We build take-out robots and small arms for moulding shops, and our customers want to swap grippers without a fitter. We need the robot side of an automatic pneumatic tool changer. The tool side will be made afterwards to suit it.

1. Fit an ISO 9409-1-40-4-M6 flange: four M6 threads on a 40 mm circle, a 25 mm H7 recess and a 6 mm dowel hole on the same circle.
2. Carry a 5 kg payload, a static moment of 13 N m and a torque of 18 N m.
3. Never drop the tool when air fails.
4. On release, break a stuck tool free.
5. Repeat its position within 0.03 mm. Accept a tool 1 mm off to the side, and never one that is the wrong way round.
6. Work on clean, dry air of 4 to 7 bar from the robot's five-way valve, which has one line to lock and one to unlock.
7. Pass six more air lines at 8 bar, and close them when the tool is off. All hoses end in M5 fittings with 4 mm studs.
8. Pass nine signals of 24 V DC and 3 A each. The robot's cable ends in a nine-way D-sub socket with 4-40 UNC screws.
9. Take no more than 30 mm between flange and tool, 62 mm across the body, and 62 mm from the axis to the end of the signal connector. Weigh under 450 g.
10. Survive a hand leaning on the signal connection with 150 N, toward the robot.
11. Last a million changes in humid indoor air, with regreasing no more often than every 50,000.
12. We expect to sell 1,500 a year as a mid-priced product.

We machine, grind, assemble and test small mechanisms ourselves. Our regular suppliers cover castings, forgings, sheet metal, plastics, rubber, printing, springs, heat treatment, surface finishes and electronics.

The designer's answer:

**1. What the lock must hold**

The 5 kg tool weighs only 49 N. The harder cases are the 13 N m moment, which tries to tip the tool about the rim, and the air in the six lines, which pushes the faces apart. If the tool plate seals round 7.5 mm valve mouths, that push is 6 × 0.8 × 44.2 = 212 N. The lock therefore needs several hundred newtons of clamping from a cylinder that fits between the bolts.

**2. Six balls round a boss**

Two pivoted hooks would share a clamping force of 1,010 N at 505 N each, and their pivots would need the room in the middle where the cylinder goes. Six 8 mm balls take 168 N each and need only radial holes. They sit in a boss 26 mm across and 12 mm high. A lip narrows each 8.1 mm hole to 7.6 mm, so the balls load from inside and cannot fall out.

**3. The cam pulls to lock**

A cam that pushes forward to lock would use the full piston area, 13% more than the rod side. It would then retract on release and could not push the tool off. I let the cam pull back to lock. On release it runs 9 mm forward and ends 8.8 mm out of the boss.

Its track has four zones:
- a 45° lead that throws the balls out
- a 20° taper that draws the tool up
- a level land 12.6 mm across
- a 10° taper that clamps and takes up wear

**4. The bolts set the cylinder**

The M6 heads need 11 mm counterbores, whose inner edges lie 14.5 mm from the axis. A 30 mm cylinder would break into them; 26 mm leaves a wall of 1.5 mm, or 1.3 mm at the grinding relief. At 5 bar the lock side gives 0.5 × π/4 × (26² − 8.95²) = 234 N.

**5. A spring and a land for lost air**

The lock spring is 1.7 mm wire, 20 mm outside, with four active coils. Its rate is 81,500 × 1.7⁴ / (8 × 18.3³ × 4) = 3.5 N/mm. Compressed from 36 to 21.2 mm it gives 51 N locked, and 83 N after the 9 mm stroke.

- A tool's ring stops the balls at 10.5 mm from the axis, 1.7 mm of stroke early, where the spring gives 57 N.
- With 5° of friction, a tool must pull with 57 / tan 5° = 652 N to drive the cam forward.
- If it does, the balls reach the land at 10.3 mm, where they have no leverage on the cam. The tool then hangs slack by about 0.2 mm but stays on.

Unlocking at 4 bar gives 212 N, less 83 N of spring and about 20 N of seal drag. That leaves 109 N to free a tool.

**6. Guiding the stem**

The 8.95 mm stem runs in a phosphor bronze bush with two lands that span 10 mm, with the rod seal between them. The bush keeps the aluminium piston off the cylinder wall. Both sliding O-rings are squeezed only 10%, because their drag works against the spring.

**7. One steel body**

An aluminium body with a hardened boss insert would save roughly 150 g, but adds a joint in the load path. With one piece of 16MnCr5 the changer comes to an estimated 410 g, still without its switch. Its boss and ball holes are case-hardened where the balls press, and electroless nickel reaches the bores and air ways.

**8. Two pins at unequal radii**

The pins stand 20 and 24 mm from the axis on opposite sides, so a tool turned half round misses by 4 mm. Torque puts 18,000 / 44 = 409 N on each. At the 3.6 mm neck, 2.15 mm from the load, bending is 409 × 2.15 / 4.58 = 192 MPa. Even tripled for the notch, that is far below the yield of hardened 100Cr6, over 1,500 MPa. Hardening moves the body, so the pin holes are ground afterwards.

**9. Air lines that close themselves**

Each line has a 4.5 mm stainless ball, which a spring presses onto an O-ring. A nose on the tool plate pushes it back 1.2 mm. A collar and a pressed seat form a half-dovetail groove that keeps the O-ring in place while the ball is away. The six valves sit 21.75 mm from the axis, between the bolts. M5 side ports with 4.5 mm of full thread take the fittings.

**10. Signals on a side module**

The D-sub's flange is 30.8 × 12.5 mm, too large for the face between the bolts. A module on a flat of the body carries it, with nine gold-plated pads in rows of five and four. A circuit board joins pads and plug, so there are no loose wires. Two M3 screws pull the module's foot against a step in the body.

**Making 1,500 a year**

- Body: turned, milled, case-hardened, ground, nickel plated.
- Cam: turned, slotted, hardened and ground; plated except on the ball track.
- Taper pins: turned, hardened, ground; plated except on the shanks.
- Piston and rear plate: 6061-T6, turned and anodised; the plate's outline is milled.
- Bush, valve seats, collars and pads: turned from bar.
- Module housing and cover: moulded in PBT-GF30 round their inserts and pads. This asks for 0.6° of draft.
- Springs: coiled. The lock spring is shot-peened.
- Circuit board: FR4, etched, drilled and routed.
- Bought: balls, O-rings, screws, washers, dowel, D-sub plug, jack posts, inserts.

**Assembly**

1. Fit the rod seal in the bush and press the bush in from the cylinder side, with retaining compound.
2. Press in the pins. Fill each valve bore with spring, ball, collar and O-ring, then press in its seat.
3. Load the greased balls from inside the boss, then the cam from the front.
4. From behind, fit stem seal, lock spring and piston. A key in the cam's slots holds it while the M4 screw is tightened to 2 N m.
5. Press in the dowel; fit rear seal, plate and four screws.
6. Solder plug to board and board to pads. Close the module and screw it to the body.
7. Test for leaks, pull, holding without air, and continuity.

All screws in metal threads get threadlocker. For service, the rear plate opens the cylinder, and a collet puller draws a valve seat by its throat.

**Check against the brief**

1. Flange: met, with a 25 h7 spigot and a 6 mm dowel.
2. Payload: met, with 836 N of clamping at 4 bar against 49 N of weight and 212 N of line air. Torque: met, 409 N a pin and 192 MPa at its neck.
   Moment: not shown at 4 bar. With 5° of friction at the cam alone, clamping is (187 + 57 − 20) / tan 15° = 836 N. The valves' centre lies 6.9 mm off the axis, so about the worst point of the rim the line air acts at 34.1 mm and the rest at 27.2 mm: (836 − 49) × 27.2 − 212 × 34.1 = 14,180 N mm, or 14.2 N m. With 6° of friction instead of 5° it would be 12.7 N m, and with 5° at the tool's 45° ring too, about 10.5 N m. A stronger lock spring or a shallower clamping taper must therefore be worked out before release, and the moment tested at 4 bar. A clamping taper of 15° would give only 610 N, which holds 8.0 N m. The 10° taper costs a third more load on the balls and about 1 mm of stroke, for which the body is 1 mm longer and the bush 1 mm shorter at its front.
3. Air failure: met by spring and land, with about 0.2 mm of slack at the balls. Dry seals could drag nearly as hard as the spring pulls, so the seal grease is essential.
4. Breaking free: to be tested. The balls sink below the boss only in the last 0.4 mm of stroke, so the tool plate's floor must stand far enough ahead that the cam does not push against a locked tool.
5. Repeatability: to be tested. 1 mm offset: met, with about 1.5 mm of lead on the pins and R1.6 on the boss. Wrong way round: met, as the pins miss by 4 mm and the boss lets no tool shift so far.
6. Lock air of 4 to 7 bar: the cylinder works throughout, with the moment at 4 bar still open.
7. Six lines at 8 bar: provided; leakage and flow to be tested.
8. Nine signals: provided, on a male plug with 4-40 UNC jack posts; heating at 3 A to be tested.
9. Size: met at 28 mm, 55 mm and 55.7 mm. Mass: not shown, as the estimated 410 g leaves 40 g for the switch below, whose mass isn't known yet.
10. Hand load: to be tested. It pulls 150 × 29 / 4 / 2 = 540 N on each foot screw on average, and 121 N more on the nearer one at a jack post. Their 0.3 N m gives only about 500 N of preload, so the foot lifts. Metal sleeves in the foot, which allow a higher torque, must be worked out before release.
11. Life and corrosion: to be tested. Contact pressure on the cam's rounded corners is high, an estimated 3.9 GPa at 100 N a ball, and the track is bare steel under grease. Its fatigue life must be calculated first; if that falls short, the corners need a larger radius. Regreasing is planned every 100,000 changes.
12. Cost: not costed.

Confirmed locking: missed. The changer has no sensor for it, and a half-locked tool could fall on someone, so it must get a switch to the robot, on wires of its own, as all nine signal ways are taken. It must report the piston only where a held tool stops it, because the piston runs 1.7 mm further, to its end, when there is no tool. Still to be worked out are a sensor that tells these two places apart even as the cam wears, its seat in the body or rear plate, its seal against 7 bar and the way out for its wires. The model below does not have this switch, and the changer must not be released without it.

design.py (build123d, millimetres) builds the pieces and their assembly, and ends with product, the parts list, where each made piece names the folder of its shop programs. Its other words: bodies: what moves as one, the first standing still; joins: how the copies of a body hold; joints: a tree, each at 0 in the pose drawn; holds_by: the pair that keeps a setting, or hand, or load; stops: copies that meet at the end of a range; followers: pushed along until they touch; springs: their two ends; cables: drawn only; order: each copy with the way it comes from, and how far; show: about six seconds of the product at work; stands: false if it is held, hung or bolted down; mounted: what a wall, door or bench holds; pushed: stays until it is moved on; part_of: the larger machine; carries: the load of its use; yearly: how many are made in a year; spec: the ratings, loads, sizes and flows of such a product; drives: what moves each axis; tools: tool points with their payload. Part 1 of 2:

FILE: design.py
"""Pneumatic ball-lock tool changer, robot side, with a nine-way signal module.

Body and module are drawn in the frame of the mating face: Z points at the tool, Y at the module.
"""
from math import cos, pi, radians, sin, sqrt, tan

from build123d import *


# Threads: major diameter, pitch, tap drill
M2, M2_5, M3, M4, M5 = (2, 0.4, 1.6), (2.5, 0.45, 2.05), (3, 0.5, 2.5), (4, 0.7, 3.3), (5, 0.8, 4.2)
UNC_4_40 = (2.845, 0.635, 2.25)
TAP_LEAD = 2.5  # pitches at a tap's tip that cut no full thread
TAP_ROOM = 1.5  # pitches of drilled hole under its tip
DRILL_POINT = 140
EDGE = 0.3  # broken edges and lead-ins
SMALL_EDGE = 0.2

# Body
BODY_D = 55
BODY_L = 25.5
FLAT_Y = 20  # the module's seat
FLAT_R = 9
STEP_Z = -11  # the step that the module's foot bears on
BOSS_D = 26
BOSS_H = 12
BOSS_R = 1.6
BOSS_ROOT_R = 0.4
BOSS_BORE = 16
BOSS_SINK = 0.5
BOSS_FLOOR_Z = 0.8
BOSS_RELIEF = (17.6, 4)  # blunts the webs between the ball holes: diameter and width
NOTCH_ANGLE = 238
NOTCH_W = 3
NOTCH_R = 25.8  # centre of its round end
NOTCH_DEPTH = 4

# Robot face, to ISO 9409-1-40-4-M6
BOLT_CIRCLE = 40
BOLT_ANGLES = (45, 135, 225, 315)
BOLT_HOLE = 6.6  # for M6
COUNTERBORE_D = 11
COUNTERBORE_DEPTH = 9.5
SPIGOT_D = 24.98  # 25 h7
SPIGOT_H = 3
DOWEL_D = 6
DOWEL_L = 16
DOWEL_PROUD = 5
DOWEL_AT = (0, -BOLT_CIRCLE / 2)
DOWEL_HOLE = (5.98, 9.5)  # reamed for a press fit: diameter and depth
DOWEL_DRILL = (5.8, 10.2)  # diameter and depth
DOWEL_CLEAR = 6.1

# Air cylinder; its two sliding O-rings are squeezed 10%, so that the spring overcomes their drag
CYLINDER_D = 26
CYLINDER_FLOOR_Z = -6
CYLINDER_RELIEF = (26.4, 1.5)  # at the floor, for the grinding wheel: diameter and width
CYLINDER_MOUTH = (26.8, -21)  # keeps the piston's O-ring off the edge of the unlock way: diameter and end
MOUTH_ANGLE = 20  # leads the O-ring into the bore
MOUTH_END_Z = CYLINDER_MOUTH[1] + (CYLINDER_MOUTH[0] - CYLINDER_D) / 2 / tan(radians(MOUTH_ANGLE))
STROKE = 9
ROD_BORE = 9
ROD_D = 8.95
SPRING_POCKET_D = 21
SPRING_POCKET_Z = -3.3
SPRING_POCKET_R = 0.5
PISTON_SEAL = (23, 1.5)  # O-ring: bore and cord
ROD_SEAL = (9, 1.5)
REAR_SEAL = (27, 1.5)
STEM_SEAL = (4.5, 1)
GROOVE_W = 2
REAR_GLAND_D = 30.4
GLAND_DEPTH = 1.2
SEAL_LEAD = (0.3, 0.6)  # lead-in for a seal: across and along
WORK_BAR, MOST_BAR = 5, 7

# Rod bush
BUSH_SEAT = 14
BUSH_NOSE_D = 14.04  # pressed in
BUSH_D = 15.6  # stands inside the lock spring
BUSH_FRONT_Z = -0.5  # its mouth clears the cam's draw taper
BUSH_REAR_Z = -15
BUSH_LAND_Z = -5  # where its bore begins, behind the length that the press fit closes
BUSH_RELIEF_D = 9.2  # clears the stem over that length
BUSH_MOUTH_D = 12.35  # clears the cam's lead
BUSH_MOUTH_ANGLE = 30
BUSH_MOUTH_Z = BUSH_FRONT_Z - (BUSH_MOUTH_D - BUSH_RELIEF_D) / 2 / tan(radians(BUSH_MOUTH_ANGLE))
BUSH_RELIEF_Z = BUSH_LAND_Z + (BUSH_RELIEF_D - ROD_BORE) / 2 / tan(radians(BUSH_MOUTH_ANGLE))
ROD_GROOVE_D = 11.65
ROD_GROOVE_Z = -8.5  # its middle

# Rear plate
PLATE_T = 2.5
PILOT_D = 26.74
PILOT_H = 2.7
RECESS = (24.2, 3.7)  # takes the piston's rear: diameter and depth
STOP_ROOM = (15, 4.5)  # its floor stops the piston
HEAD_ROOM = (9, 7)  # for the cam screw's head
PLATE_SCREWS = [(x, y) for y in (16, -16) for x in (7, -7)]
PLATE_SCREW_HOLE = 2.7
PLATE_HEAD_D = 5.6
PLATE_SCREW_SUNK = 0.1
PLATE_SINK = (PLATE_HEAD_D - PLATE_SCREW_HOLE) / 2 + PLATE_SCREW_SUNK
PLATE_THREAD = 4.2  # of full thread, for a screw that enters 3.6

# Piston, in the locked position
PISTON_D = 25.85  # the bush keeps it off the cylinder's wall
PISTON_REAR_Z = -BODY_L + PILOT_H - STOP_ROOM[1]
PISTON_FRONT_Z = CYLINDER_FLOOR_Z - STROKE
PISTON_LAND = (-20.8, -16.4)
PISTON_NECK_D = 23.5  # air passes round both ends
PISTON_STOP = (14, 1.3)  # leaves the rear face open to the air: diameter and height
PISTON_GROOVE_D = 23.3
PISTON_GROOVE_Z = -18.6  # its middle
PISTON_SEAT_Z = -24.5  # of the spring
STEM_END_Z = -26
CAM_SCREW_HOLE = 4.3
# 51 N locked and 83 N unlocked: 550 to 890 MPa, 44% of the wire's strength
LOCK_SPRING = {"wire": 1.7, "outer": 20, "active_coils": 4, "free_length": 36, "fitted_length": SPRING_POCKET_Z - PISTON_SEAT_Z}

# Balls and cam
BALL_D = 8
BALL_Z = 5.3
BALL_R = 10.8  # of their centres, locked without a tool; a tool's ring stops them 0.3 sooner, which is the reserve for wear
BALL_ANGLES = (90, 150, 210, 270, 330, 30)
BALL_HOLE_D = 8.1
BALL_MOUTH_D = 7.6
BALL_HOLE_END_R = 6.7  # inside the cam's bore
LIP_ROOT_R = 11.75
LIP_ANGLE = 30
LIP_END_R = LIP_ROOT_R + (BALL_HOLE_D - BALL_MOUTH_D) / 2 / tan(radians(LIP_ANGLE))
BALL_PLAY = LIP_END_R - sqrt(BALL_D ** 2 - BALL_MOUTH_D ** 2) / 2 - BALL_R  # between the locked cam and the lip
CAM_D = 15.5
CAM_FACE_Z = 11.8
CAM_ROOT_R = 1
CAM_BLEND_R = 3  # of the two corners that the balls ride over
LEAD_ANGLE = 45  # throws the balls out
DRAW_D = 11  # where the draw taper begins
DRAW_ANGLE = 20  # draws the tool up over its last millimetre
LAND_D = 12.6  # holds the balls without air
LAND_L = 1.2  # of stroke in which they lie level on it
LOCK_ANGLE = 10  # clamps; 15 would not hold the moment at 4 bar
LAND_END_Z = BALL_Z + (BALL_D / 2 - (BALL_R - LAND_D / 2) * cos(radians(LOCK_ANGLE))) / sin(radians(LOCK_ANGLE))
LAND_START_Z = LAND_END_Z - BALL_D / 2 * tan(radians(LOCK_ANGLE / 2)) - LAND_L - CAM_BLEND_R * tan(radians(DRAW_ANGLE / 2))
DRAW_START_Z = LAND_START_Z - (LAND_D - DRAW_D) / 2 / tan(radians(DRAW_ANGLE))
LEAD_START_Z = DRAW_START_Z - (DRAW_D - ROD_D) / 2 / tan(radians(LEAD_ANGLE))
LOCK_END_Z = LAND_END_Z + (CAM_D - LAND_D) / 2 / tan(radians(LOCK_ANGLE))
# Unlocked, the balls lie on the blend from lead to draw taper, 0.27 under the boss's surface
BLEND_DEPTH = CAM_BLEND_R / cos(radians(LEAD_ANGLE - DRAW_ANGLE) / 2)
BLEND_CENTRE = (DRAW_D / 2 - BLEND_DEPTH * cos(radians(LEAD_ANGLE + DRAW_ANGLE) / 2), DRAW_START_Z + BLEND_DEPTH * sin(radians(LEAD_ANGLE + DRAW_ANGLE) / 2))
BALL_TRAVEL = BALL_R - BLEND_CENTRE[0] - sqrt((CAM_BLEND_R + BALL_D / 2) ** 2 - (BLEND_CENTRE[1] + STROKE - BALL_Z) ** 2)
SLOT_ANGLES = (30, 150, 270)
SLOT_W = 7
SLOT_R = 4.3  # of its floor, at the cam's face
SLOT_SLOPE = 35
SLOT_CORNER = 1
STEM_GLAND = (6.7, 0.8)  # diameter and depth
STEM_THREAD = 7.2  # of full thread, for a screw that enters 6.7

# Taper pins; their unequal radii let a tool go on one way only
PIN_PLACES = [(0, 20), (0, -24)]
PIN_D = 4.98  # 5 with its nickel
PIN_H = 7.2
PIN_STRAIGHT = 2.3
PIN_TAPER = 17
PIN_TIP_R = 0.9
PIN_HOLE = 4  # ground after hardening
PIN_SHANK_D = 4.02
PIN_SHANK_L = 6
PIN_RELIEF = (3.6, 1)  # diameter and width
PIN_HOLE_DEPTH = 6.5
PIN_DRILL = (3.7, 7.2)  # diameter and depth

# Air ports, M5 x 0.8
VALVE_R = 21.75
VALVE_ANGLES = (18, 162, 198, 252, 288, 342)
VALVES = [(VALVE_R * cos(radians(angle)), VALVE_R * sin(radians(angle))) for angle in VALVE_ANGLES]
PORT_ANGLES = (20, 160, 200, 252, 288, 340)
PORT_HEADINGS = (20, 160, 200, 250, 290, 340)  # of their axes; the lower two lie square to the others and share their fixtures
PORT_Z = -17.5
DRIVE_PORTS = [(0, -8.5), (180, -21.5)]  # angle and height of the lock and the unlock port
DRIVE_WAY_OFFSETS = (1.2, -0.5)  # their ways lie so far toward the tool, outside the piston seal's travel
SPOT_D = 8.5
SPOT_DEPTH = 0.4
SPOT_R = BODY_D / 2 - SPOT_DEPTH
PORT_SINK = 0.15
PORT_THREAD = 4.5  # of full thread under the spot face, for a fitting's stud of 4
DRIVE_WAY_D = 1.5

# Port valves; seat and collar hold the O-ring in a half-dovetail groove
SEAT_BORE = 6.5
SEAT_D = 6.56  # pressed into a bore that stays as quenched
SEAT_Z = -2.3  # its shoulder
SEAT_H = 1.8
SEAT_SINK = 0.5
SEAT_LEAD = 0.1
SEAT_THROAT = 3.9
SEAT_THROAT_SINK = 0.15  # toward the O-ring
SEAT_MOUTH = (5, 0.9)  # diameter and depth
VALVE_SEAL = (3, 1.5)
VALVE_SEAL_Z = SEAT_Z - GLAND_DEPTH / 2
VALVE_GLAND_D = 6
COLLAR_D = 5.95
COLLAR_H = 1.3
COLLAR_BORE = 4.1  # at its lip, inside the O-ring's centre line
COLLAR_LAND = 0.2
COLLAR_SLOPE = 20  # of the dovetail
COLLAR_CONE = 25  # stops the ball under pressure, 0.1 after it has shut
COLLAR_RIM_H = COLLAR_H - (COLLAR_D - COLLAR_BORE) / 2 * tan(radians(COLLAR_SLOPE))
COLLAR_MOUTH_D = COLLAR_BORE + 2 * (COLLAR_H - COLLAR_LAND) * tan(radians(COLLAR_CONE))
COLLAR_Z = VALVE_SEAL_Z - GLAND_DEPTH / 2 / cos(radians(COLLAR_SLOPE)) + (sum(VALVE_SEAL) - COLLAR_BORE) / 2 * tan(radians(COLLAR_SLOPE)) - COLLAR_H
VALVE_BORE = 5.1
VALVE_FLOOR_Z = -12.7
VALVE_WAY_D = 2.5
VALVE_BALL_D = 4.5  # too large to pass the collar
VALVE_BALL_Z = VALVE_SEAL_Z - 1.8  # on its O-ring
VALVE_LIFT = 1.2
VALVE_SPRING_TOP_Z = VALVE_BALL_Z - 1.4
VALVE_SPRING = {"wire": 0.4, "outer": 4.3, "active_coils": 6, "free_length": 9, "fitted_length": VALVE_SPRING_TOP_Z - VALVE_FLOOR_Z}

# Signal module
MODULE_W = 30
MODULE_TOP = 49
MODULE_BOTTOM = 28.6
MODULE_REAR_Z = -17.5
MODULE_SEAM_Z = -7.5
MODULE_FACE_Z = -3.5
WALL = 2
DRAFT = 0.6  # of the moulded walls
FOOT_BOTTOM = 21.4
FOOT_R = 1.8
FOOT_REST_W = 22  # sits on the flat and sets the module's height
FOOT_SCREWS = [(-7.75, 24), (7.75, 24)]
FOOT_HOLE = 3.4
FOOT_T = 3  # under the screws' washers
FOOT_POCKET = (1.5, 12, 27.8, 3)  # for a screw's head, beside the middle rib: from, to, top and corner radius
FOOT_WASHER = (3.2, 7, 0.5)  # ISO 7089 M3
COVER_R = 2
COVER_EDGE_R = 0.4
GATE_AT = (0, 42.8)
GATE_DIMPLE = (2.8, 0.4)  # diameter and depth
GATE_D = 1  # of the pip that is left in it
COVER_SCREWS = [(x, y) for y in (41.25, 32.25) for x in (-12.5, 12.5)]
COVER_SCREW_HOLE = 2.4
HEAD_POCKET_W = 5.2
HEAD_POCKET_R = 2.2
HEAD_POCKET_X = 10.3  # its inner end
HEAD_POCKET_Z = -13.6
ROOM_W = 18  # for the board
ROOM_BOTTOM = 30.2
ROOM_R = 1
ROOM_Z = -15.9  # its floor
PLUG_ROOM = (19.9, 4.8)  # for the plug's back: width and depth
PLUG_ROOM_Z = -16.7  # its floor
PEGS = [(-12, 36.75), (12, 36.75)]  # locate the cover
PEG = (3.3, 1.5)  # diameter and height
PEG_HOLE = (3.6, 4.5)
PEG_CORE_D = 1.6
FLOOR_R = 0.6
PAD_PITCH = 3.5
PAD_ROWS = ((5, 37), (4, 32))
PADS = [(((n - 1) / 2 - k) * PAD_PITCH, y) for n, y in PAD_ROWS for k in range(n)]
PAD_D = 2.3
PAD_HEAD_H = 0.6
PAD_SHANK_D = 1.8
PAD_GROOVE = (1.4, -1.6, -1)  # keys it in the plastic: diameter, from and to
PAD_TAIL = (0.8, 2.2)  # soldered through the board: diameter and length

# DE-9 plug, to IEC 60807-3
PLUG_Z = -11.2
PLUG_FLANGE = (30.8, 12.5, 0.8)
PLUG_FLANGE_R = 1.5
PLUG_SHELL = (16.9, 8.4, 5.9)  # inside: length, width and height
PLUG_SHELL_R = 2.6
PLUG_SHELL_SLANT = 10
PLUG_SHEET = 0.4
PLUG_BACK = (19.3, 10.7, 4)
PLUG_DIMPLES = (-4.4, 0, 4.4)
PLUG_DIMPLE = (1.4, 4.2, 0.3)  # radius, length and depth
PLUG_PITCH = 2.77
PLUG_ROW_GAP = 2.84
PLUG_PINS = [(((n - 1) / 2 - k) * PLUG_PITCH, side * PLUG_ROW_GAP / 2) for n, side in ((5, -1), (4, 1)) for k in range(n)]
PLUG_PIN_D = 1
PLUG_PIN_H = 5.3
PLUG_CUP = (1.6, 1.1, 7.2)  # outside, bore and end below the flange
PLUG_HOLE = 3.1
PLUG_CUP_DEPTH = 2.4
POSTS = (-12.5, 12.5)
POST_AF = 4.75
POST_H = 5.7
POST_SOCKET = 4.5  # depth of its 4-40 UNC thread, for the cable's screw
POST_STUD = 5  # M2.5
POST_INSERT = (3.5, 5)  # knurled brass, M2.5: diameter and length

# Signal board; its top edge lies between the plug's two rows of cups
BOARD_T = 1.2
BOARD_W = 16.8
BOARD_BOTTOM = 30.6
BOARD_TOP = 44.4
BOARD_R = 1
BOARD_HOLE = 1.1
BOARD_Z = PLUG_Z - BOARD_T / 2
PAD_SHOULDER_Z = BOARD_Z + BOARD_T - MODULE_FACE_Z  # the board lies on it

FACE = Plane((0, 0, BODY_D / 2), x_dir=(0, 1, 0), z_dir=(1, 0, 0)).location  # the mating face in the product
PLUG_SEAT = Location((0, MODULE_TOP, PLUG_Z), (-90, 0, 0))
DOWN = (Align.CENTER, Align.CENTER, Align.MAX)


def polar(radius, angle):
    return radius * cos(radians(angle)), radius * sin(radians(angle))


def radial(angle, radius, z):
    """A plane that faces outward at that angle, with its Y along the body's axis."""
    return Plane((*polar(radius, angle), z), x_dir=(*polar(1, angle + 90), 0), z_dir=(*polar(1, angle), 0))


def pass_ports(depth=0.0):
    """A plane on each valve port's axis that faces outward, so deep under its spot face."""
    return [Plane(Pos(*polar(SPOT_R, angle)) * radial(heading, -depth, PORT_Z).location) for angle, heading in zip(PORT_ANGLES, PORT_HEADINGS)]


def point_length(d):
    return d / 2 / tan(radians(DRILL_POINT / 2))


def tapped(size, full):
    """The (diameter, depth) steps that tap and drill leave in a blind hole with that length of full thread."""
    d, pitch, drill = size
    return (d, full + TAP_LEAD * pitch), (drill, full + (TAP_LEAD + TAP_ROOM) * pitch)


def turned(outline):
    """A solid of revolution about Z from (radius, z) corners; a third number rounds that corner."""
    with BuildPart(mode=Mode.PRIVATE) as part:
        with BuildSketch(Plane.XZ) as section:
            Polygon(*[corner[:2] for corner in outline], align=None)
            for r, z, radius in (corner for corner in outline if len(corner) == 3):
                fillet(section.vertices().sort_by_distance((r, z, 0))[0], radius)
        revolve(axis=Axis.Z)
    return part.part


def stepped_hole(*steps, sink=0.0, point=True):
    """The room of a hole that runs down from z = 0 in (diameter, depth) steps, with a chamfered mouth and the drill's point."""
    outline, top = [(0, 0), (steps[0][0] / 2 + sink, 0)], sink
    for d, depth in steps:
        outline += [(d / 2, -top), (d / 2, -depth)] if top else [(d / 2, -depth)]
        top = depth
    return turned([*outline, (0, -top - point * point_length(steps[-1][0]))])


def flatted_outline():
    """The rear outline of body and rear plate: the full round, less the module's flat."""
    with BuildSketch(mode=Mode.PRIVATE) as outline:
        with Locations(Rot(0, 0, 90)):
            Circle(BODY_D / 2)
        with Locations((0, FLAT_Y)):
            Rectangle(BODY_D, BODY_D, align=(Align.CENTER, Align.MIN), mode=Mode.SUBTRACT)
        fillet(outline.vertices().group_by(Axis.Y)[-1], FLAT_R)
    return outline.sketch


def drafted(plane, length, draw, end_r=0.0):
    """A prism from the outline that draw(inset) sketches, narrowing by the mould's draft along the plane's normal."""
    with BuildPart(mode=Mode.PRIVATE) as prism:
        for height in (0, length):
            with BuildSketch(plane.offset(height)):
                add(draw(height * tan(radians(DRAFT))))
        loft(ruled=True)
        if end_r:
            fillet(prism.edges().group_by(Axis(plane.origin, plane.z_dir))[-1], end_r)
    return prism.part


def panel(x0, x1, y0, y1, low_r=0.0, high_r=0.0):
    """A rectangle with its lower and its upper corners rounded."""
    with BuildSketch(mode=Mode.PRIVATE) as shape:
        with Locations(((x0 + x1) / 2, (y0 + y1) / 2)):
            Rectangle(x1 - x0, y1 - y0)
        for end, radius in ((0, low_r), (-1, high_r)):
            if radius:
                fillet(shape.vertices().group_by(Axis.Y)[end], radius)
    return shape.sketch


def rearward(z):
    """A plane at that height that faces the robot, with Y still toward the module."""
    return Plane((0, 0, z), x_dir=(-1, 0, 0), z_dir=(0, 0, -1))


def make_body():
    rim, rear, boss, bore, seat, cylinder = BODY_D / 2, -BODY_L, BOSS_D / 2, BOSS_BORE / 2, BUSH_SEAT / 2, CYLINDER_D / 2
    mouth, mouth_z, gland_z = CYLINDER_MOUTH[0] / 2, CYLINDER_MOUTH[1], rear + GLAND_DEPTH
    run_out, run_out_z = CYLINDER_RELIEF[0] / 2, CYLINDER_FLOOR_Z - CYLINDER_RELIEF[1]
    relief, relief_front, relief_rear = BOSS_RELIEF[0] / 2, BALL_Z + BOSS_RELIEF[1] / 2, BALL_Z - BOSS_RELIEF[1] / 2
    with BuildPart() as body:
        # Rear length with the module's flat; full round and boss in front of the step
        with BuildSketch(Plane.XY.offset(rear)):
            add(flatted_outline())
        extrude(amount=STEP_Z - rear)
        chamfer(body.edges().group_by(Axis.Z)[0], SMALL_EDGE)
        add(turned([(0, STEP_Z), (rim, STEP_Z), (rim, -EDGE), (rim - EDGE, 0), (boss, 0, BOSS_ROOT_R), (boss, BOSS_H, BOSS_R), (0, BOSS_H)]), rotation=(0, 0, 90))
        # Cam bore, the bush's seat, spring pocket, cylinder with its wider mouth, and rear gland
        add(turned([
            (0, BOSS_H), (bore + BOSS_SINK, BOSS_H), (bore, BOSS_H - BOSS_SINK),
            (bore, relief_front), (relief, relief_front), (relief, relief_rear), (bore, relief_rear), (bore, BOSS_FLOOR_Z), (seat + EDGE, BOSS_FLOOR_Z), (seat, BOSS_FLOOR_Z - EDGE),
            (seat, SPRING_POCKET_Z + EDGE), (seat + EDGE, SPRING_POCKET_Z),
            (SPRING_POCKET_D / 2, SPRING_POCKET_Z, SPRING_POCKET_R), (SPRING_POCKET_D / 2, CYLINDER_FLOOR_Z + EDGE), (SPRING_POCKET_D / 2 + EDGE, CYLINDER_FLOOR_Z),
            (run_out, CYLINDER_FLOOR_Z), (run_out, run_out_z), (cylinder, run_out_z),
            (cylinder, MOUTH_END_Z), (mouth, mouth_z), (mouth, gland_z + SMALL_EDGE), (mouth + SMALL_EDGE, gland_z),
            (REAR_GLAND_D / 2, gland_z), (REAR_GLAND_D / 2, rear), (0, rear)]), mode=Mode.SUBTRACT)
        # Ball holes, narrowed at the mouth by a lip
        with Locations(*[radial(angle, 0, BALL_Z) for angle in BALL_ANGLES]):
            add(turned([(0, BALL_HOLE_END_R), (BALL_HOLE_D / 2, BALL_HOLE_END_R), (BALL_HOLE_D / 2, LIP_ROOT_R), (BALL_MOUTH_D / 2, LIP_END_R),
                        (BALL_MOUTH_D / 2, boss + 1), (0, boss + 1)]), mode=Mode.SUBTRACT)
        # Mating face: bolt holes, valve bores, pin holes, the module's threads and the rim notch
        with Locations(*[polar(BOLT_CIRCLE / 2, angle) for angle in BOLT_ANGLES]):
            add(stepped_hole((COUNTERBORE_D, COUNTERBORE_DEPTH), (BOLT_HOLE, BODY_L), sink=SMALL_EDGE), mode=Mode.SUBTRACT)
        with Locations(*[polar(VALVE_R, angle) for angle in VALVE_ANGLES]):
            add(stepped_hole((SEAT_BORE, -SEAT_Z), (VALVE_GLAND_D, -COLLAR_Z), (VALVE_BORE, -VALVE_FLOOR_Z), (VALVE_WAY_D, -PORT_Z), sink=SEAT_SINK), mode=Mode.SUBTRACT)
        with Locations(*PIN_PLACES):
            add(stepped_hole((PIN_HOLE, PIN_HOLE_DEPTH), PIN_DRILL, sink=SMALL_EDGE), mode=Mode.SUBTRACT)
        with Locations(*FOOT_SCREWS):
            add(stepped_hole((M3[0], -STEP_Z), sink=SMALL_EDGE), mode=Mode.SUBTRACT)
        with BuildSketch():
            SlotCenterPoint(polar(BODY_D / 2, NOTCH_ANGLE), polar(NOTCH_R, NOTCH_ANGLE), NOTCH_W)
        extrude(amount=-NOTCH_DEPTH, mode=Mode.SUBTRACT)
        # Side ports: six pass air to the valves, two work the piston
        with Locations(*pass_ports(-SPOT_DEPTH), *[radial(angle, BODY_D / 2, z) for angle, z in DRIVE_PORTS]):
            Cylinder(SPOT_D / 2, 2 * SPOT_DEPTH, mode=Mode.SUBTRACT)
        with Locations(*pass_ports()):
            add(stepped_hole(*tapped(M5, PORT_THREAD), sink=PORT_SINK), mode=Mode.SUBTRACT)
        with Locations(*[radial(angle, SPOT_R, z) for angle, z in DRIVE_PORTS]):
            add(stepped_hole(*tapped(M5, PORT_THREAD), sink=PORT_SINK, point=False), mode=Mode.SUBTRACT)
        with Locations(*[radial(angle, SPOT_R, z + offset) for (angle, z), offset in zip(DRIVE_PORTS, DRIVE_WAY_OFFSETS)]):
            Cylinder(DRIVE_WAY_D / 2, SPOT_R - cylinder + 1, align=DOWN, mode=Mode.SUBTRACT)
        # Rear face: the plate's threads and the dowel's hole
        with Locations(rearward(rear)):
            with Locations(*PLATE_SCREWS):
                add(stepped_hole(*tapped(M2_5, PLATE_THREAD), sink=SMALL_EDGE), mode=Mode.SUBTRACT)
            with Locations(DOWEL_AT):
                add(stepped_hole(DOWEL_HOLE, DOWEL_DRILL, sink=EDGE), mode=Mode.SUBTRACT)
    return body.part


def make_rear_plate():
    """Closes the cylinder. Its face on the body is z = 0."""
    with BuildPart() as plate:
        with BuildSketch():
            add(flatted_outline())
        extrude(amount=-PLATE_T)
        chamfer(plate.edges().group_by(Axis.Z)[0], SMALL_EDGE)
        add(turned([(0, 0), (PILOT_D / 2, 0), (PILOT_D / 2, PILOT_H - EDGE), (PILOT_D / 2 - EDGE, PILOT_H), (0, PILOT_H)]))
        with Locations(rearward(-PLATE_T)):
            add(turned([(0, 0), (SPIGOT_D / 2, 0), (SPIGOT_D / 2, SPIGOT_H - EDGE), (SPIGOT_D / 2 - EDGE, SPIGOT_H), (0, SPIGOT_H)]))
            with Locations(*[polar(BOLT_CIRCLE / 2, angle) for angle in BOLT_ANGLES]):
                add(stepped_hole((BOLT_HOLE, PLATE_T), sink=SMALL_EDGE), mode=Mode.SUBTRACT)
            with Locations(DOWEL_AT):
                add(stepped_hole((DOWEL_CLEAR, PLATE_T), sink=SMALL_EDGE), mode=Mode.SUBTRACT)
            with Locations(*PLATE_SCREWS):
                add(stepped_hole((PLATE_SCREW_HOLE, PLATE_T), sink=PLATE_SINK), mode=Mode.SUBTRACT)
        with Locations((0, 0, PILOT_H)):
            add(stepped_hole(RECESS, STOP_ROOM, HEAD_ROOM, sink=EDGE, point=False), mode=Mode.SUBTRACT)
    return plate.part


def make_rod_bush():
    """Guides the cam's stem and holds its seal. Pressed in from the cylinder, so that the lock air pushes it against its shoulder."""
    nose, rim, relief, bore, groove = BUSH_NOSE_D / 2, BUSH_D / 2, BUSH_RELIEF_D / 2, ROD_BORE / 2, ROD_GROOVE_D / 2
    groove_front, groove_rear = ROD_GROOVE_Z + GROOVE_W / 2, ROD_GROOVE_Z - GROOVE_W / 2
    with BuildPart() as bush:
        add(turned([
            (0, BUSH_REAR_Z), (rim - EDGE, BUSH_REAR_Z), (rim, BUSH_REAR_Z + EDGE), (rim, SPRING_POCKET_Z), (nose, SPRING_POCKET_Z),
            (nose, BUSH_FRONT_Z - EDGE), (nose - SEAT_LEAD, BUSH_FRONT_Z), (0, BUSH_FRONT_Z)]))
        # A mouth for the cam's lead, the relief behind the nose, two lands and the seal's groove
        add(turned([
            (0, BUSH_FRONT_Z), (BUSH_MOUTH_D / 2, BUSH_FRONT_Z), (relief, BUSH_MOUTH_Z), (relief, BUSH_RELIEF_Z),
            (bore, BUSH_LAND_Z), (bore, groove_front), (groove, groove_front), (groove, groove_rear), (bore, groove_rear),
            (bore, BUSH_REAR_Z + EDGE), (bore + EDGE, BUSH_REAR_Z), (0, BUSH_REAR_Z)]), mode=Mode.SUBTRACT)
    return bush.part


def make_cam():
    """The cam with its stem, which is the piston's rod."""
    rod, head = ROD_D / 2, CAM_D / 2
    with BuildPart() as cam:
        add(turned([
            (0, STEM_END_Z), (rod - SEAL_LEAD[0], STEM_END_Z), (rod, STEM_END_Z + SEAL_LEAD[1]), (rod, LEAD_START_Z, CAM_ROOT_R),
            (DRAW_D / 2, DRAW_START_Z, CAM_BLEND_R), (LAND_D / 2, LAND_START_Z, CAM_BLEND_R),
            (LAND_D / 2, LAND_END_Z), (head, LOCK_END_Z), (head, CAM_FACE_Z - SMALL_EDGE), (head - SMALL_EDGE, CAM_FACE_Z), (0, CAM_FACE_Z)]))
        # Three sloping slots in front of the ball track; a key holds the cam by them while its screw is tightened
        for angle in SLOT_ANGLES:
            with BuildSketch(radial(angle, SLOT_R, CAM_FACE_Z).location * Rot(90 - SLOT_SLOPE, 0, 0)):
                add(panel(-SLOT_W / 2, SLOT_W / 2, 0, SLOT_W, low_r=SLOT_CORNER))
            extrude(amount=SLOT_W, both=True, mode=Mode.SUBTRACT)
        with Locations(rearward(STEM_END_Z)):
            add(stepped_hole(STEM_GLAND, *tapped(M4, STEM_THREAD)), mode=Mode.SUBTRACT)
    return cam.part


def make_piston():
    rim, neck, root, pocket, register = PISTON_D / 2, PISTON_NECK_D / 2, PISTON_GROOVE_D / 2, SPRING_POCKET_D / 2, ROD_BORE / 2
    (land_rear, land_front), groove_rear, groove_front = PISTON_LAND, PISTON_GROOVE_Z - GROOVE_W / 2, PISTON_GROOVE_Z + GROOVE_W / 2
    stop, back = PISTON_STOP[0] / 2, PISTON_REAR_Z + PISTON_STOP[1]
    with BuildPart() as piston:
        add(turned([
            (0, PISTON_REAR_Z), (stop, PISTON_REAR_Z), (stop, back), (neck - EDGE, back), (neck, back + EDGE), (neck, land_rear), (rim - EDGE, land_rear), (rim, land_rear + EDGE),
            (rim, groove_rear), (root, groove_rear), (root, groove_front), (rim, groove_front),
            (rim, land_front - EDGE), (rim - EDGE, land_front), (neck, land_front), (neck, PISTON_FRONT_Z - EDGE), (neck - EDGE, PISTON_FRONT_Z), (0, PISTON_FRONT_Z)]))
        # Spring seat, the stem's register and the screw's hole
        add(turned([
            (0, PISTON_FRONT_Z), (pocket + EDGE, PISTON_FRONT_Z), (pocket, PISTON_FRONT_Z - EDGE), (pocket, PISTON_SEAT_Z),
            (register + EDGE, PISTON_SEAT_Z), (register, PISTON_SEAT_Z - EDGE), (register, STEM_END_Z),
            (CAM_SCREW_HOLE / 2, STEM_END_Z), (CAM_SCREW_HOLE / 2, PISTON_REAR_Z), (0, PISTON_REAR_Z)]), mode=Mode.SUBTRACT)
    return piston.part


def make_taper_pin():
    """Its shoulder is z = 0."""
    shank, neck, tip = PIN_SHANK_D / 2, PIN_RELIEF[0] / 2, PIN_D / 2 - (PIN_H - PIN_STRAIGHT) * tan(radians(PIN_TAPER))
    with BuildPart() as pin:
        add(turned([
            (0, -PIN_SHANK_L), (shank - SEAL_LEAD[0], -PIN_SHANK_L), (shank, SEAL_LEAD[1] - PIN_SHANK_L), (shank, -PIN_RELIEF[1]), (neck, -PIN_RELIEF[1]), (neck, 0),
            (PIN_D / 2, 0), (PIN_D / 2, PIN_STRAIGHT), (tip, PIN_H, PIN_TIP_R), (0, PIN_H)]))
    return pin.part


def make_valve_seat():
    """The front wall of the O-ring's groove; its mouth takes the tool plate's nose. For service, a collet puller draws it by its throat."""
    rim = SEAT_D / 2
    with BuildPart() as seat:
        add(turned([(0, 0), (rim - SEAT_LEAD, 0), (rim, EDGE), (rim, SEAT_H), (0, SEAT_H)]))
        with Locations((0, 0, SEAT_H)):
            add(stepped_hole(SEAT_MOUTH, (SEAT_THROAT, SEAT_H), sink=SMALL_EDGE), mode=Mode.SUBTRACT)
        with Locations(rearward(0)):
            add(stepped_hole((SEAT_THROAT, SEAT_H), sink=SEAT_THROAT_SINK), mode=Mode.SUBTRACT)
    return seat.part


def make_valve_collar():
    """The rear wall of the O-ring's groove: it rises to a lip that keeps the ring in while the ball is away. Its underside is z = 0."""
    rim, lip = COLLAR_D / 2, COLLAR_BORE / 2
    with BuildPart() as collar:
        add(turned([(COLLAR_MOUTH_D / 2, 0), (rim, 0), (rim, COLLAR_RIM_H), (lip, COLLAR_H), (lip, COLLAR_H - COLLAR_LAND)]))
    return collar.part


def coil(spring):
    with BuildPart() as tube:
        with BuildSketch():
            Circle(spring["outer"] / 2)
            Circle(spring["outer"] / 2 - spring["wire"], mode=Mode.SUBTRACT)
        extrude(amount=spring["fitted_length"])
    return tube.part


def make_lock_spring():
    return coil(LOCK_SPRING)


def make_valve_spring():
    return coil(VALVE_SPRING)


def cored(d, depth):
    """The room of a drafted core pin that runs down from z = 0."""
    return turned([(0, 0), (d / 2, 0), (d / 2 - depth * tan(radians(DRAFT)), -depth), (0, -depth)])


def board_room(inset):
    """The channel for the board, open toward the plug."""
    return panel(inset - ROOM_W / 2, ROOM_W / 2 - inset, ROOM_BOTTOM + inset, MODULE_TOP + WALL, low_r=ROOM_R)


def plug_room(inset):
    """The channel's wider end, for the plug's back."""
    width, depth = PLUG_ROOM
    return panel(inset - width / 2, width / 2 - inset, MODULE_TOP - depth + inset, MODULE_TOP + WALL, low_r=ROOM_R)


def housing_outline(inset):
    half, rest = MODULE_W / 2 - inset, FOOT_REST_W / 2 - inset
    with BuildSketch(mode=Mode.PRIVATE) as outline:
        add(panel(-half, half, FOOT_BOTTOM + inset, MODULE_TOP, low_r=FOOT_R))
        add(panel(-rest, rest, FLAT_Y + inset, MODULE_BOTTOM))
    return outline.sketch


def housing_outside():
    """The housing as its rear mould half forms it."""
    half = MODULE_W / 2
    with BuildPart(mode=Mode.PRIVATE) as housing:
        add(drafted(rearward(MODULE_SEAM_Z), MODULE_SEAM_Z - MODULE_REAR_Z, housing_outline))
        # Pockets for the heads of the cover's screws, open to the sides, and of the foot's screws
        rear = Plane.XY.offset(MODULE_REAR_Z)
        for x, y in COVER_SCREWS:
            def pocket(inset):
                shape = panel(inset - HEAD_POCKET_W / 2, HEAD_POCKET_W / 2 - inset, HEAD_POCKET_X + inset, half + 1, low_r=HEAD_POCKET_R)
                return Location((0, y), -90 if x > 0 else 90) * shape
            add(drafted(rear, HEAD_POCKET_Z - MODULE_REAR_Z, pocket), mode=Mode.SUBTRACT)
        inner, outer, top, radius = FOOT_POCKET
        for x0, x1 in ((inner, outer), (-outer, -inner)):
            add(drafted(rear, STEP_Z - FOOT_T - MODULE_REAR_Z, lambda inset: panel(x0 + inset, x1 - inset, 0, top - inset, high_r=radius)), mode=Mode.SUBTRACT)
    return housing.part


def housing_step():
    """The room in front of the foot, for the body's rim."""
    return drafted(rearward(MODULE_SEAM_Z), MODULE_SEAM_Z - STEP_Z, lambda inset: panel(-2 * MODULE_W, 2 * MODULE_W, -MODULE_W, MODULE_BOTTOM - inset))


def make_module_housing():
    with BuildPart() as housing:
        add(housing_outside())
        add(housing_step(), mode=Mode.SUBTRACT)
        add(drafted(rearward(MODULE_SEAM_Z), MODULE_SEAM_Z - ROOM_Z, board_room, FLOOR_R), mode=Mode.SUBTRACT)
        add(drafted(rearward(MODULE_SEAM_Z), MODULE_SEAM_Z - PLUG_ROOM_Z, plug_room, FLOOR_R), mode=Mode.SUBTRACT)
        with Locations((0, 0, MODULE_SEAM_Z)):
            with Locations(*COVER_SCREWS):
                add(cored(COVER_SCREW_HOLE, MODULE_SEAM_Z - HEAD_POCKET_Z), mode=Mode.SUBTRACT)
            with Locations(*PEGS):
                add(cored(*PEG_HOLE), mode=Mode.SUBTRACT)
        with Locations(*[(x, y, STEP_Z) for x, y in FOOT_SCREWS]):
            add(cored(FOOT_HOLE, FOOT_T), mode=Mode.SUBTRACT)
        with Locations(*[PLUG_SEAT * Pos(x, 0) for x in POSTS]):
            add(stepped_hole(POST_INSERT, point=False), mode=Mode.SUBTRACT)
    return housing.part


def cover_outside():
    """The cover as its front mould half forms it."""
    half, (dimple_d, dimple_depth) = MODULE_W / 2, GATE_DIMPLE
    dimple_r = (dimple_d ** 2 / 4 + dimple_depth ** 2) / (2 * dimple_depth)
    with BuildPart(mode=Mode.PRIVATE) as cover:
        add(drafted(Plane.XY.offset(MODULE_SEAM_Z), MODULE_FACE_Z - MODULE_SEAM_Z,
                    lambda inset: panel(inset - half, half - inset, MODULE_BOTTOM + inset, MODULE_TOP - inset, low_r=COVER_R), COVER_EDGE_R))
        # The gate's dimple keeps its pip under the face
        with Locations((*GATE_AT, MODULE_FACE_Z)):
            with Locations((0, 0, dimple_r - dimple_depth)):
                Sphere(dimple_r, rotation=(90, 0, 0), mode=Mode.SUBTRACT)
            Cylinder(GATE_D / 2, WALL, align=DOWN)
    return cover.part


def make_module_cover():
    with BuildPart() as cover:
        add(cover_outside())
        for room in (board_room, plug_room):
            add(drafted(Plane.XY.offset(MODULE_SEAM_Z), MODULE_FACE_Z - WALL - MODULE_SEAM_Z, room, FLOOR_R), mode=Mode.SUBTRACT)
        with Locations(*[(x, y, MODULE_SEAM_Z) for x, y in PEGS]):
            add(turned([(0, 0), (PEG[0] / 2, 0), (PEG[0] / 2 - PEG[1] * tan(radians(DRAFT)), EDGE - PEG[1]), (PEG[0] / 2 - EDGE, -PEG[1]), (0, -PEG[1])]))
        with Locations(*[rearward(MODULE_SEAM_Z - PEG[1]).location * Pos(x, y) for x, y in PEGS]):
            add(cored(PEG_CORE_D, PEG[1] + MODULE_FACE_Z - WALL - MODULE_SEAM_Z), mode=Mode.SUBTRACT)
        with Locations((0, 0, MODULE_FACE_Z)):
            with Locations(*PADS):
                add(make_contact_pad(), mode=Mode.SUBTRACT)
            with Locations(*COVER_SCREWS):
                Cylinder(M2[0] / 2, MODULE_FACE_Z - MODULE_SEAM_Z, align=DOWN, mode=Mode.SUBTRACT)
    return cover.part


def make_contact_pad():
    """Moulded into the cover. Its face is z = 0; the board lies on the shoulder at its tail."""
    head, shank, (neck_d, neck_rear, neck_front) = PAD_D / 2, PAD_SHANK_D / 2, PAD_GROOVE
    tail, end = PAD_TAIL[0] / 2, PAD_SHOULDER_Z - PAD_TAIL[1]
    with BuildPart() as pad:
        add(turned([
            (0, 0), (head, 0), (head, -PAD_HEAD_H), (shank, -PAD_HEAD_H), (shank, neck_front), (neck_d / 2, neck_front), (neck_d / 2, neck_rear), (shank, neck_rear),
            (shank, PAD_SHOULDER_Z), (tail, PAD_SHOULDER_Z), (tail, end + EDGE), (tail - SMALL_EDGE, end), (0, end)]))
    return pad.part


def make_signal_board():
    """Joins plug pin n to pad n. Its side toward the robot is z = 0."""
    with BuildPart() as board:
        with BuildSketch():
            add(panel(-BOARD_W / 2, BOARD_W / 2, BOARD_BOTTOM, BOARD_TOP, BOARD_R, BOARD_R))
            with Locations(*PADS):
                Circle(BOARD_HOLE / 2, mode=Mode.SUBTRACT)
        extrude(amount=BOARD_T)
    return board.part


# Bought parts


def d_shape(length, width, grow=0.0):
    """The D of the plug, its wide side toward -Y."""
    x, y = length / 2 - PLUG_SHELL_R, width / 2 - PLUG_SHELL_R
    narrow = x - 2 * y * tan(radians(PLUG_SHELL_SLANT))
    with BuildSketch(mode=Mode.PRIVATE) as shape:
        Polygon((-x, -y), (x, -y), (narrow, y), (-narrow, y), align=None)
        offset(amount=PLUG_SHELL_R + grow)
    return shape.sketch


def make_plug_shell():
    """The flange's underside is z = 0."""
    (length, width, height), flange_t, (dimple_r, dimple_l, dimple_depth) = PLUG_SHELL, PLUG_FLANGE[2], PLUG_DIMPLE
    with BuildPart() as shell:
        with BuildSketch():
            RectangleRounded(*PLUG_FLANGE[:2], PLUG_FLANGE_R)
            with Locations(*[(x, 0) for x in POSTS]):
                Circle(PLUG_HOLE / 2, mode=Mode.SUBTRACT)
        extrude(amount=flange_t)
        with BuildSketch(Plane.XY.offset(flange_t)):
            add(d_shape(length, width, PLUG_SHEET))
        extrude(amount=height)
        fillet([e for e in shell.edges().filter_by_position(Axis.Z, flange_t, flange_t) if abs(e.center().X) < length / 2 + 1 and abs(e.center().Y) < width / 2 + 1], PLUG_SHEET)
        with BuildSketch():
            add(d_shape(*PLUG_BACK[:2]))
        extrude(amount=-PLUG_BACK[2])
        with BuildSketch(Plane.XY.offset(-PLUG_BACK[2])):
            add(d_shape(length, width))
        extrude(amount=PLUG_BACK[2] + flange_t + height, mode=Mode.SUBTRACT)
        # Earthing dimples
        dimple = turned([(0, -dimple_l / 2), (dimple_r, -dimple_l / 2, 0.9 * dimple_r), (dimple_r, dimple_l / 2, 0.9 * dimple_r), (0, dimple_l / 2)])
        reach = width / 2 + PLUG_SHEET + dimple_r - dimple_depth
        with Locations(*[(x, side * reach, flange_t + height / 2) for x in PLUG_DIMPLES for side in (-1, 1)]):
            add(dimple, mode=Mode.SUBTRACT)
    return shell.part


def make_plug_insulator():
    with BuildPart() as insulator:
        with BuildSketch(Plane.XY.offset(PLUG_FLANGE[2])):
            add(d_shape(*PLUG_SHELL[:2]))
            with Locations(*PLUG_PINS):
                Circle(PLUG_CUP[0] / 2, mode=Mode.SUBTRACT)
        extrude(amount=-PLUG_FLANGE[2] - PLUG_BACK[2] - PLUG_SHEET)
    return insulator.part


def make_plug_pin():
    (cup, bore, end), pin, floor = PLUG_CUP, PLUG_PIN_D / 2, PLUG_FLANGE[2]
    with BuildPart() as contact:
        add(turned([(0, -end), (cup / 2, -end), (cup / 2, floor), (pin, floor), (pin, PLUG_PIN_H, 0.9 * pin), (0, PLUG_PIN_H)]))
        with Locations(rearward(-end)):
            Cylinder(bore / 2, PLUG_CUP_DEPTH, align=DOWN, mode=Mode.SUBTRACT)
    return contact.part


def make_jack_post():
    corner = POST_AF / 2 / cos(radians(30))
    with BuildPart() as post:
        with BuildSketch():
            RegularPolygon(POST_AF / 2, 6, major_radius=False)
        extrude(amount=POST_H)
        add(turned([(0, 0), (corner + EDGE, 0), (corner + EDGE, POST_H - 2 * EDGE), (POST_AF / 2 - SMALL_EDGE, POST_H), (0, POST_H)]), mode=Mode.INTERSECT)
        add(shank(M2_5[0], POST_STUD))
        with Locations((0, 0, POST_H)):
            add(stepped_hole((UNC_4_40[0], POST_SOCKET), sink=SMALL_EDGE), mode=Mode.SUBTRACT)
    return post.part


def make_post_insert():
    """Its knurl is left off"""
    d, length = POST_INSERT
    with BuildPart() as insert:
        Cylinder(d / 2, length, align=DOWN)
        Cylinder(M2_5[0] / 2, length, align=DOWN, mode=Mode.SUBTRACT)
    return insert.part


def shank(d, length):
    return turned([(0, 0), (d / 2, 0), (d / 2, 0.12 * d - length), (0.38 * d, -length), (0, -length)])


def cap_screw(d, length, head_d, key):
    """ISO 4762."""
    with BuildPart() as screw:
        add(turned([(0, 0), (head_d / 2, 0), (head_d / 2, 0.9 * d), (head_d / 2 - 0.1 * d, d), (0, d)]))
        add(shank(d, length))
        with BuildSketch(Plane.XY.offset(d)):
            RegularPolygon(key / 2, 6, major_radius=False)
        extrude(amount=-0.55 * d, mode=Mode.SUBTRACT)
    return screw.part


def make_cam_screw(length=8, head_d=7.6, head_h=2.2, key=2.5):
    """ISO 7380 M4."""
    with BuildPart() as screw:
        with BuildSketch(Plane.XZ):
            with BuildLine():
                dome = ThreePointArc((head_d / 2, 0.15 * head_h), (0.37 * head_d, 0.66 * head_h), (0.2 * head_d, head_h))
                Polyline(dome @ 1, (0, head_h), (0, 0), (head_d / 2, 0), dome @ 0)
            make_face()
        revolve(axis=Axis.Z)
        add(shank(M4[0], length))
        with BuildSketch(Plane.XY.offset(head_h)):
            RegularPolygon(key / 2, 6, major_radius=False)
        extrude(amount=-0.6 * head_h, mode=Mode.SUBTRACT)
    return screw.part


def make_foot_screw():
    return cap_screw(M3[0], length=10, head_d=5.5, key=2.5)


def make_foot_washer():
    bore, outside, thickness = FOOT_WASHER
    with BuildPart() as washer:
        with BuildSketch():
            Circle(outside / 2)
            Circle(bore / 2, mode=Mode.SUBTRACT)
        extrude(amount=thickness)
    return washer.part


def make_plate_screw(length=6, key=1.5):
    """ISO 10642 M2.5."""
    with BuildPart() as screw:
        add(turned([(0, 0), (PLATE_HEAD_D / 2, 0), (0, -PLATE_HEAD_D / 2)]))
        add(shank(M2_5[0], length))
        with BuildSketch():
            RegularPolygon(key / 2, 6, major_radius=False)
        extrude(amount=-1.1, mode=Mode.SUBTRACT)
    return screw.part


def make_cover_screw(length=10, head_d=4, head_h=1.6):
    """ISO 7045 M2."""
    with BuildPart() as screw:
        add(turned([(0, 0), (head_d / 2, 0), (head_d / 2, head_h, 0.55 * head_h), (0, head_h)]))
        add(shank(M2[0], length))
        with BuildSketch(Plane.XY.offset(head_h)):
            Rectangle(2, 0.5)
            Rectangle(0.5, 2)
        extrude(amount=-0.6 * head_h, mode=Mode.SUBTRACT)
    return screw.part


def make_dowel():
    """ISO 8734; the chamfered end is z = 0."""
    with BuildPart() as dowel:
        add(turned([(0, 0), (DOWEL_D / 2 - EDGE, 0), (DOWEL_D / 2, 0.2 * DOWEL_D), (DOWEL_D / 2, DOWEL_L, 0.08 * DOWEL_D), (0, DOWEL_L)]))
    return dowel.part


def ball(d):
    with BuildPart() as sphere:
        Sphere(d / 2)
    return sphere.part


def make_locking_ball():
    return ball(BALL_D)


def make_valve_ball():
    return ball(VALVE_BALL_D)


def o_ring(bore, cord):
    with BuildPart() as ring:
        Torus((bore + cord) / 2, cord / 2)
    return ring.part


def sliding_ring(inner, outer, cord):
    """An O-ring as it lies in its gland, squeezed alike by the two diameters."""
    return o_ring((inner + outer) / 2 - cord, cord)


def make_piston_seal():
    return sliding_ring(PISTON_GROOVE_D, CYLINDER_D, PISTON_SEAL[1])


def make_rod_seal():
    return sliding_ring(ROD_D, ROD_GROOVE_D, ROD_SEAL[1])


def make_rear_seal():
    return o_ring(*REAR_SEAL)

def make_stem_seal():
    return o_ring(*STEM_SEAL)


def make_valve_seal():
    return o_ring(*VALVE_SEAL)


def at(x, y, z):
    """A place given in the mating face's frame."""
    return FACE * Pos(x, y, z)


def from_rear(x, y, z):
    """The same, facing the robot."""
    return at(x, y, z) * Rot(0, 180, 0)


def spot(x, y, z):
    return [round(v, 4) for v in at(x, y, z).position]


def outward(angle):
    return [0, *polar(1, angle)]


if __name__ == "__main__":
    taper_pin, locking_ball, contact_pad = make_taper_pin(), make_locking_ball(), make_contact_pad()
    valve_seat, valve_seal, valve_ball, valve_spring = make_valve_seat(), make_valve_seal(), make_valve_ball(), make_valve_spring()
    plate_screw, cover_screw, foot_screw, foot_washer = make_plate_screw(), make_cover_screw(), make_foot_screw(), make_foot_washer()
    valve_collar, plug_pin, jack_post, post_insert = make_valve_collar(), make_plug_pin(), make_jack_post(), make_post_insert()
    plug = FACE * PLUG_SEAT
    assembly = Compound(children=[
        FACE * make_body(),  # Body-1
        *[at(x, y, 0) * taper_pin for x, y in PIN_PLACES],  # Taper pin
        *[at(x, y, VALVE_FLOOR_Z) * valve_spring for x, y in VALVES],  # Valve spring
        *[at(x, y, VALVE_BALL_Z) * valve_ball for x, y in VALVES],  # Valve ball
        *[at(x, y, COLLAR_Z) * valve_collar for x, y in VALVES],  # Valve collar
        *[at(x, y, VALVE_SEAL_Z) * valve_seal for x, y in VALVES],  # Valve seal
        *[at(x, y, SEAT_Z) * valve_seat for x, y in VALVES],  # Valve seat
        FACE * make_rod_bush(),  # Rod bush-1
        at(0, 0, ROD_GROOVE_Z) * make_rod_seal(),  # Rod seal-1
        *[at(*polar(BALL_R, angle), BALL_Z) * locking_ball for angle in BALL_ANGLES],  # Locking ball
        FACE * make_cam(),  # Cam-1
        at(0, 0, STEM_END_Z + STEM_GLAND[1] / 2) * make_stem_seal(),  # Stem seal-1
        at(0, 0, PISTON_SEAT_Z) * make_lock_spring(),  # Lock spring-1
        FACE * make_piston(),  # Piston-1
        at(0, 0, PISTON_GROOVE_Z) * make_piston_seal(),  # Piston seal-1
        from_rear(0, 0, PISTON_REAR_Z) * make_cam_screw(),  # Cam screw-1
        from_rear(*DOWEL_AT, DOWEL_L - DOWEL_PROUD - PLATE_T - BODY_L) * make_dowel(),  # Dowel-1
        at(0, 0, GLAND_DEPTH / 2 - BODY_L) * make_rear_seal(),  # Rear seal-1
        at(0, 0, -BODY_L) * make_rear_plate(),  # Rear plate-1
        *[from_rear(x, y, PLATE_SCREW_SUNK - PLATE_T - BODY_L) * plate_screw for x, y in PLATE_SCREWS],  # Plate screw
        FACE * make_module_housing(),  # Module housing-1
        *[plug * Pos(x, 0) * post_insert for x in POSTS],  # Post insert
        FACE * make_module_cover(),  # Module cover-1
        *[at(x, y, MODULE_FACE_Z) * contact_pad for x, y in PADS],  # Contact pad
        at(0, 0, BOARD_Z) * make_signal_board(),  # Signal board-1
        *[from_rear(x, y, HEAD_POCKET_Z) * cover_screw for x, y in COVER_SCREWS],  # Cover screw
        plug * make_plug_shell(),  # Plug shell-1
        plug * make_plug_insulator(),  # Plug insulator-1
        *[plug * Pos(x, y) * plug_pin for x, y in PLUG_PINS],  # Plug pin
        *[plug * Pos(x, 0, PLUG_FLANGE[2]) * jack_post for x in POSTS],  # Jack post
        *[from_rear(x, y, STEP_Z - FOOT_T) * foot_washer for x, y in FOOT_SCREWS],  # Foot washer
        *[from_rear(x, y, STEP_Z - FOOT_T - FOOT_WASHER[2]) * foot_screw for x, y in FOOT_SCREWS],  # Foot screw
    ])


def copies(name, count):
    return [f"{name}-{n}" for n in range(1, count + 1)]


def thread(size, start, end, male=False):
    return {"male": male, "d": size[0], "pitch": size[1], "from": list(start), "to": list(end)}


TOOL, ROBOT, ABOVE = [1, 0, 0], [-1, 0, 0], [0, 0, 1]
SIX = range(1, 7)
PULL = WORK_BAR / 10 * pi / 4 * (CYLINDER_D ** 2 - ROD_D ** 2)  # the air's pull on the cam
CLAMP = PULL / tan(radians(LOCK_ANGLE + 5))  # on a locking ring of 45 degrees; friction is counted at the cam alone, as 5 degrees
PIN_FORCE = 18000 / (PIN_PLACES[0][1] - PIN_PLACES[1][1])  # at the rated torque of 18 N m
PLUG = "D-sub plug DE-9, male, solder cups, 5 A 125 V"
NICKEL = "nickel"

product = {
    "name": "Ball-lock robot tool changer, robot side, with signal module",
    "yearly": 1500,
    "pieces": {
        "Body": {"folder": "body", "material": "case-hardening steel 16MnCr5", "finish": NICKEL, "threads": [
            *[thread(M3, (x, y, 0), (x, y, STEP_Z)) for x, y in FOOT_SCREWS],
            *[thread(M2_5, (x, y, -BODY_L), (x, y, PLATE_THREAD - BODY_L)) for x, y in PLATE_SCREWS],
            *[thread(M5, mouth.origin, end.origin) for mouth, end in zip(pass_ports(), pass_ports(PORT_THREAD))],
            *[thread(M5, (*polar(SPOT_R, a), z), (*polar(SPOT_R - PORT_THREAD, a), z)) for a, z in DRIVE_PORTS]]},
        "Rod bush": {"folder": "rod_bush", "material": "phosphor bronze", "finish": "bronze"},
        "Rear plate": {"folder": "rear_plate", "material": "aluminium 6061-T6", "finish": "#a39a6b anodised aluminium"},
        "Cam": {"folder": "cam", "material": "case-hardening steel 16MnCr5", "finish": NICKEL, "threads": [
            thread(M4, (0, 0, STEM_END_Z + STEM_GLAND[1]), (0, 0, STEM_END_Z + STEM_THREAD))]},
        "Piston": {"folder": "piston", "material": "aluminium 6061-T6", "finish": "grey anodised aluminium"},
        "Lock spring": {"folder": "lock_spring", "material": "spring steel", "finish": "blackened steel"},
        "Taper pin": {"folder": "taper_pin", "material": "bearing steel 100Cr6", "finish": NICKEL},
        "Valve seat": {"folder": "valve_seat", "material": "brass C360", "finish": NICKEL},
        "Valve collar": {"folder": "valve_collar", "material": "brass C360", "finish": "brass"},
        "Valve spring": {"folder": "valve_spring", "material": "stainless steel 304", "finish": "stainless steel"},
        "Module housing": {"folder": "module_housing", "material": "PBT-GF30", "finish": "#26282d plastic"},
        "Module cover": {"folder": "module_cover", "material": "PBT-GF30", "finish": "#26282d plastic"},
        "Contact pad": {"folder": "contact_pad", "material": "brass C360", "finish": "gold"},
        "Signal board": {"folder": "signal_board", "material": "FR4", "finish": "green"},
        "Locking ball": {"bought": f"BALL {BALL_D}", "material": "bearing steel 100Cr6, 62 HRC", "finish": "chrome"},
        "Valve ball": {"bought": f"BALL {VALVE_BALL_D}", "material": "stainless steel", "finish": "chrome"},
        "Piston seal": {"bought": "ORING {}x{}".format(*PISTON_SEAL), "material": "rubber NBR"},
        "Rod seal": {"bought": "ORING {}x{}".format(*ROD_SEAL), "material": "rubber NBR"},
        "Rear seal": {"bought": "ORING {}x{}".format(*REAR_SEAL), "material": "rubber NBR"},
        "Stem seal": {"bought": "ORING {}x{}".format(*STEM_SEAL), "material": "rubber NBR"},
        "Valve seal": {"bought": "ORING {}x{}".format(*VALVE_SEAL), "material": "rubber NBR"},
        "Cam screw": {"bought": "ISO7380 M4x8"},
        "Foot screw": {"bought": "ISO4762 M3x10"},
        "Foot washer": {"bought": "ISO7089 M3"},
        "Plate screw": {"bought": "ISO10642 M2.5x6"},
        "Cover screw": {"bought": "ISO7045 M2x10", "finish": "stainless steel"},
        "Dowel": {"bought": "hardened dowel pin 6 m6 x 16, steel, ISO 8734", "material": "hardened steel, 60 HRC", "finish": "ground steel", "grams": 3.5},
        "Plug shell": {"bought": PLUG, "material": "steel", "finish": NICKEL, "grams": 2.7},
        "Plug insulator": {"bought": PLUG, "material": "PBT", "finish": "black plastic", "grams": 0.9},
        "Plug pin": {"bought": PLUG, "material": "brass", "finish": "gold", "grams": 0.13},
        "Post insert": {"bought": f"INSERT M2.5x{POST_INSERT[1]}"},
        "Jack post": {"bought": "D-sub jack post, 4-40 UNC inside, M2.5 stud, 4.75 across flats, 5.7 + 5", "material": "brass", "finish": NICKEL, "grams": 1.1, "threads": [
            thread(M2_5, (0, 0, 0), (0, 0, -POST_STUD), male=True), thread(UNC_4_40, (0, 0, POST_H), (0, 0, POST_H - POST_SOCKET))]},
    },
    "bodies": {
        "frame": ["Body-1"],
        "piston": ["Piston-1", "Piston seal-1", "Cam-1", "Stem seal-1", "Cam screw-1"],
        **{f"ball {n}": [f"Locking ball-{n}"] for n in SIX},
        **{f"valve {n}": [f"Valve ball-{n}"] for n in SIX},
    },
    "joins": [
        *[[name, "Body-1", "press"] for name in (*copies("Taper pin", 2), *copies("Valve seat", 6), "Rod bush-1", "Dowel-1")],
        *[["Module cover-1", name, "overmould"] for name in copies("Contact pad", 9)],
        *[["Module housing-1", name, "overmould"] for name in copies("Post insert", 2)],
        *[["Signal board-1", name, "solder"] for name in (*copies("Contact pad", 9), *copies("Plug pin", 9))],
    ],
    "joints": [
        {"name": "unlock", "type": "slide", "on": "frame", "moves": "piston", "at": spot(0, 0, 0), "axis": TOOL, "range": [0, STROKE]},
        *[{"name": f"ball {n}", "type": "slide", "on": "frame", "moves": f"ball {n}", "at": spot(*polar(BALL_R, angle), BALL_Z), "axis": outward(angle),
           "range": [-BALL_TRAVEL, BALL_PLAY]} for n, angle in zip(SIX, BALL_ANGLES)],
        # A nose on the tool plate pushes each valve open, and its length sets the lift
        *[{"name": f"valve {n}", "type": "slide", "on": "frame", "moves": f"valve {n}", "at": spot(x, y, VALVE_BALL_Z), "axis": ROBOT,
           "range": [0, VALVE_LIFT], "holds_by": "load"} for n, (x, y) in zip(SIX, VALVES)],
    ],
    "stops": [
        {"joint": "unlock", "at": 0, "between": ["Piston-1", "Rear plate-1"]},
        {"joint": "unlock", "at": STROKE, "between": ["Piston-1", "Body-1"]},
        *[{"joint": f"ball {n}", "at": BALL_PLAY, "between": [f"Locking ball-{n}", "Body-1"]} for n in SIX],
        *[{"joint": f"valve {n}", "at": 0, "between": [f"Valve ball-{n}", f"Valve seal-{n}"]} for n in SIX],
    ],
    # The cam pushes the balls out; once it has freed them, the tool's locking ring pushes them in
    "followers": [{"joint": f"ball {n}", "between": [f"Locking ball-{n}", "Cam-1"], "pushed": True} for n in SIX],
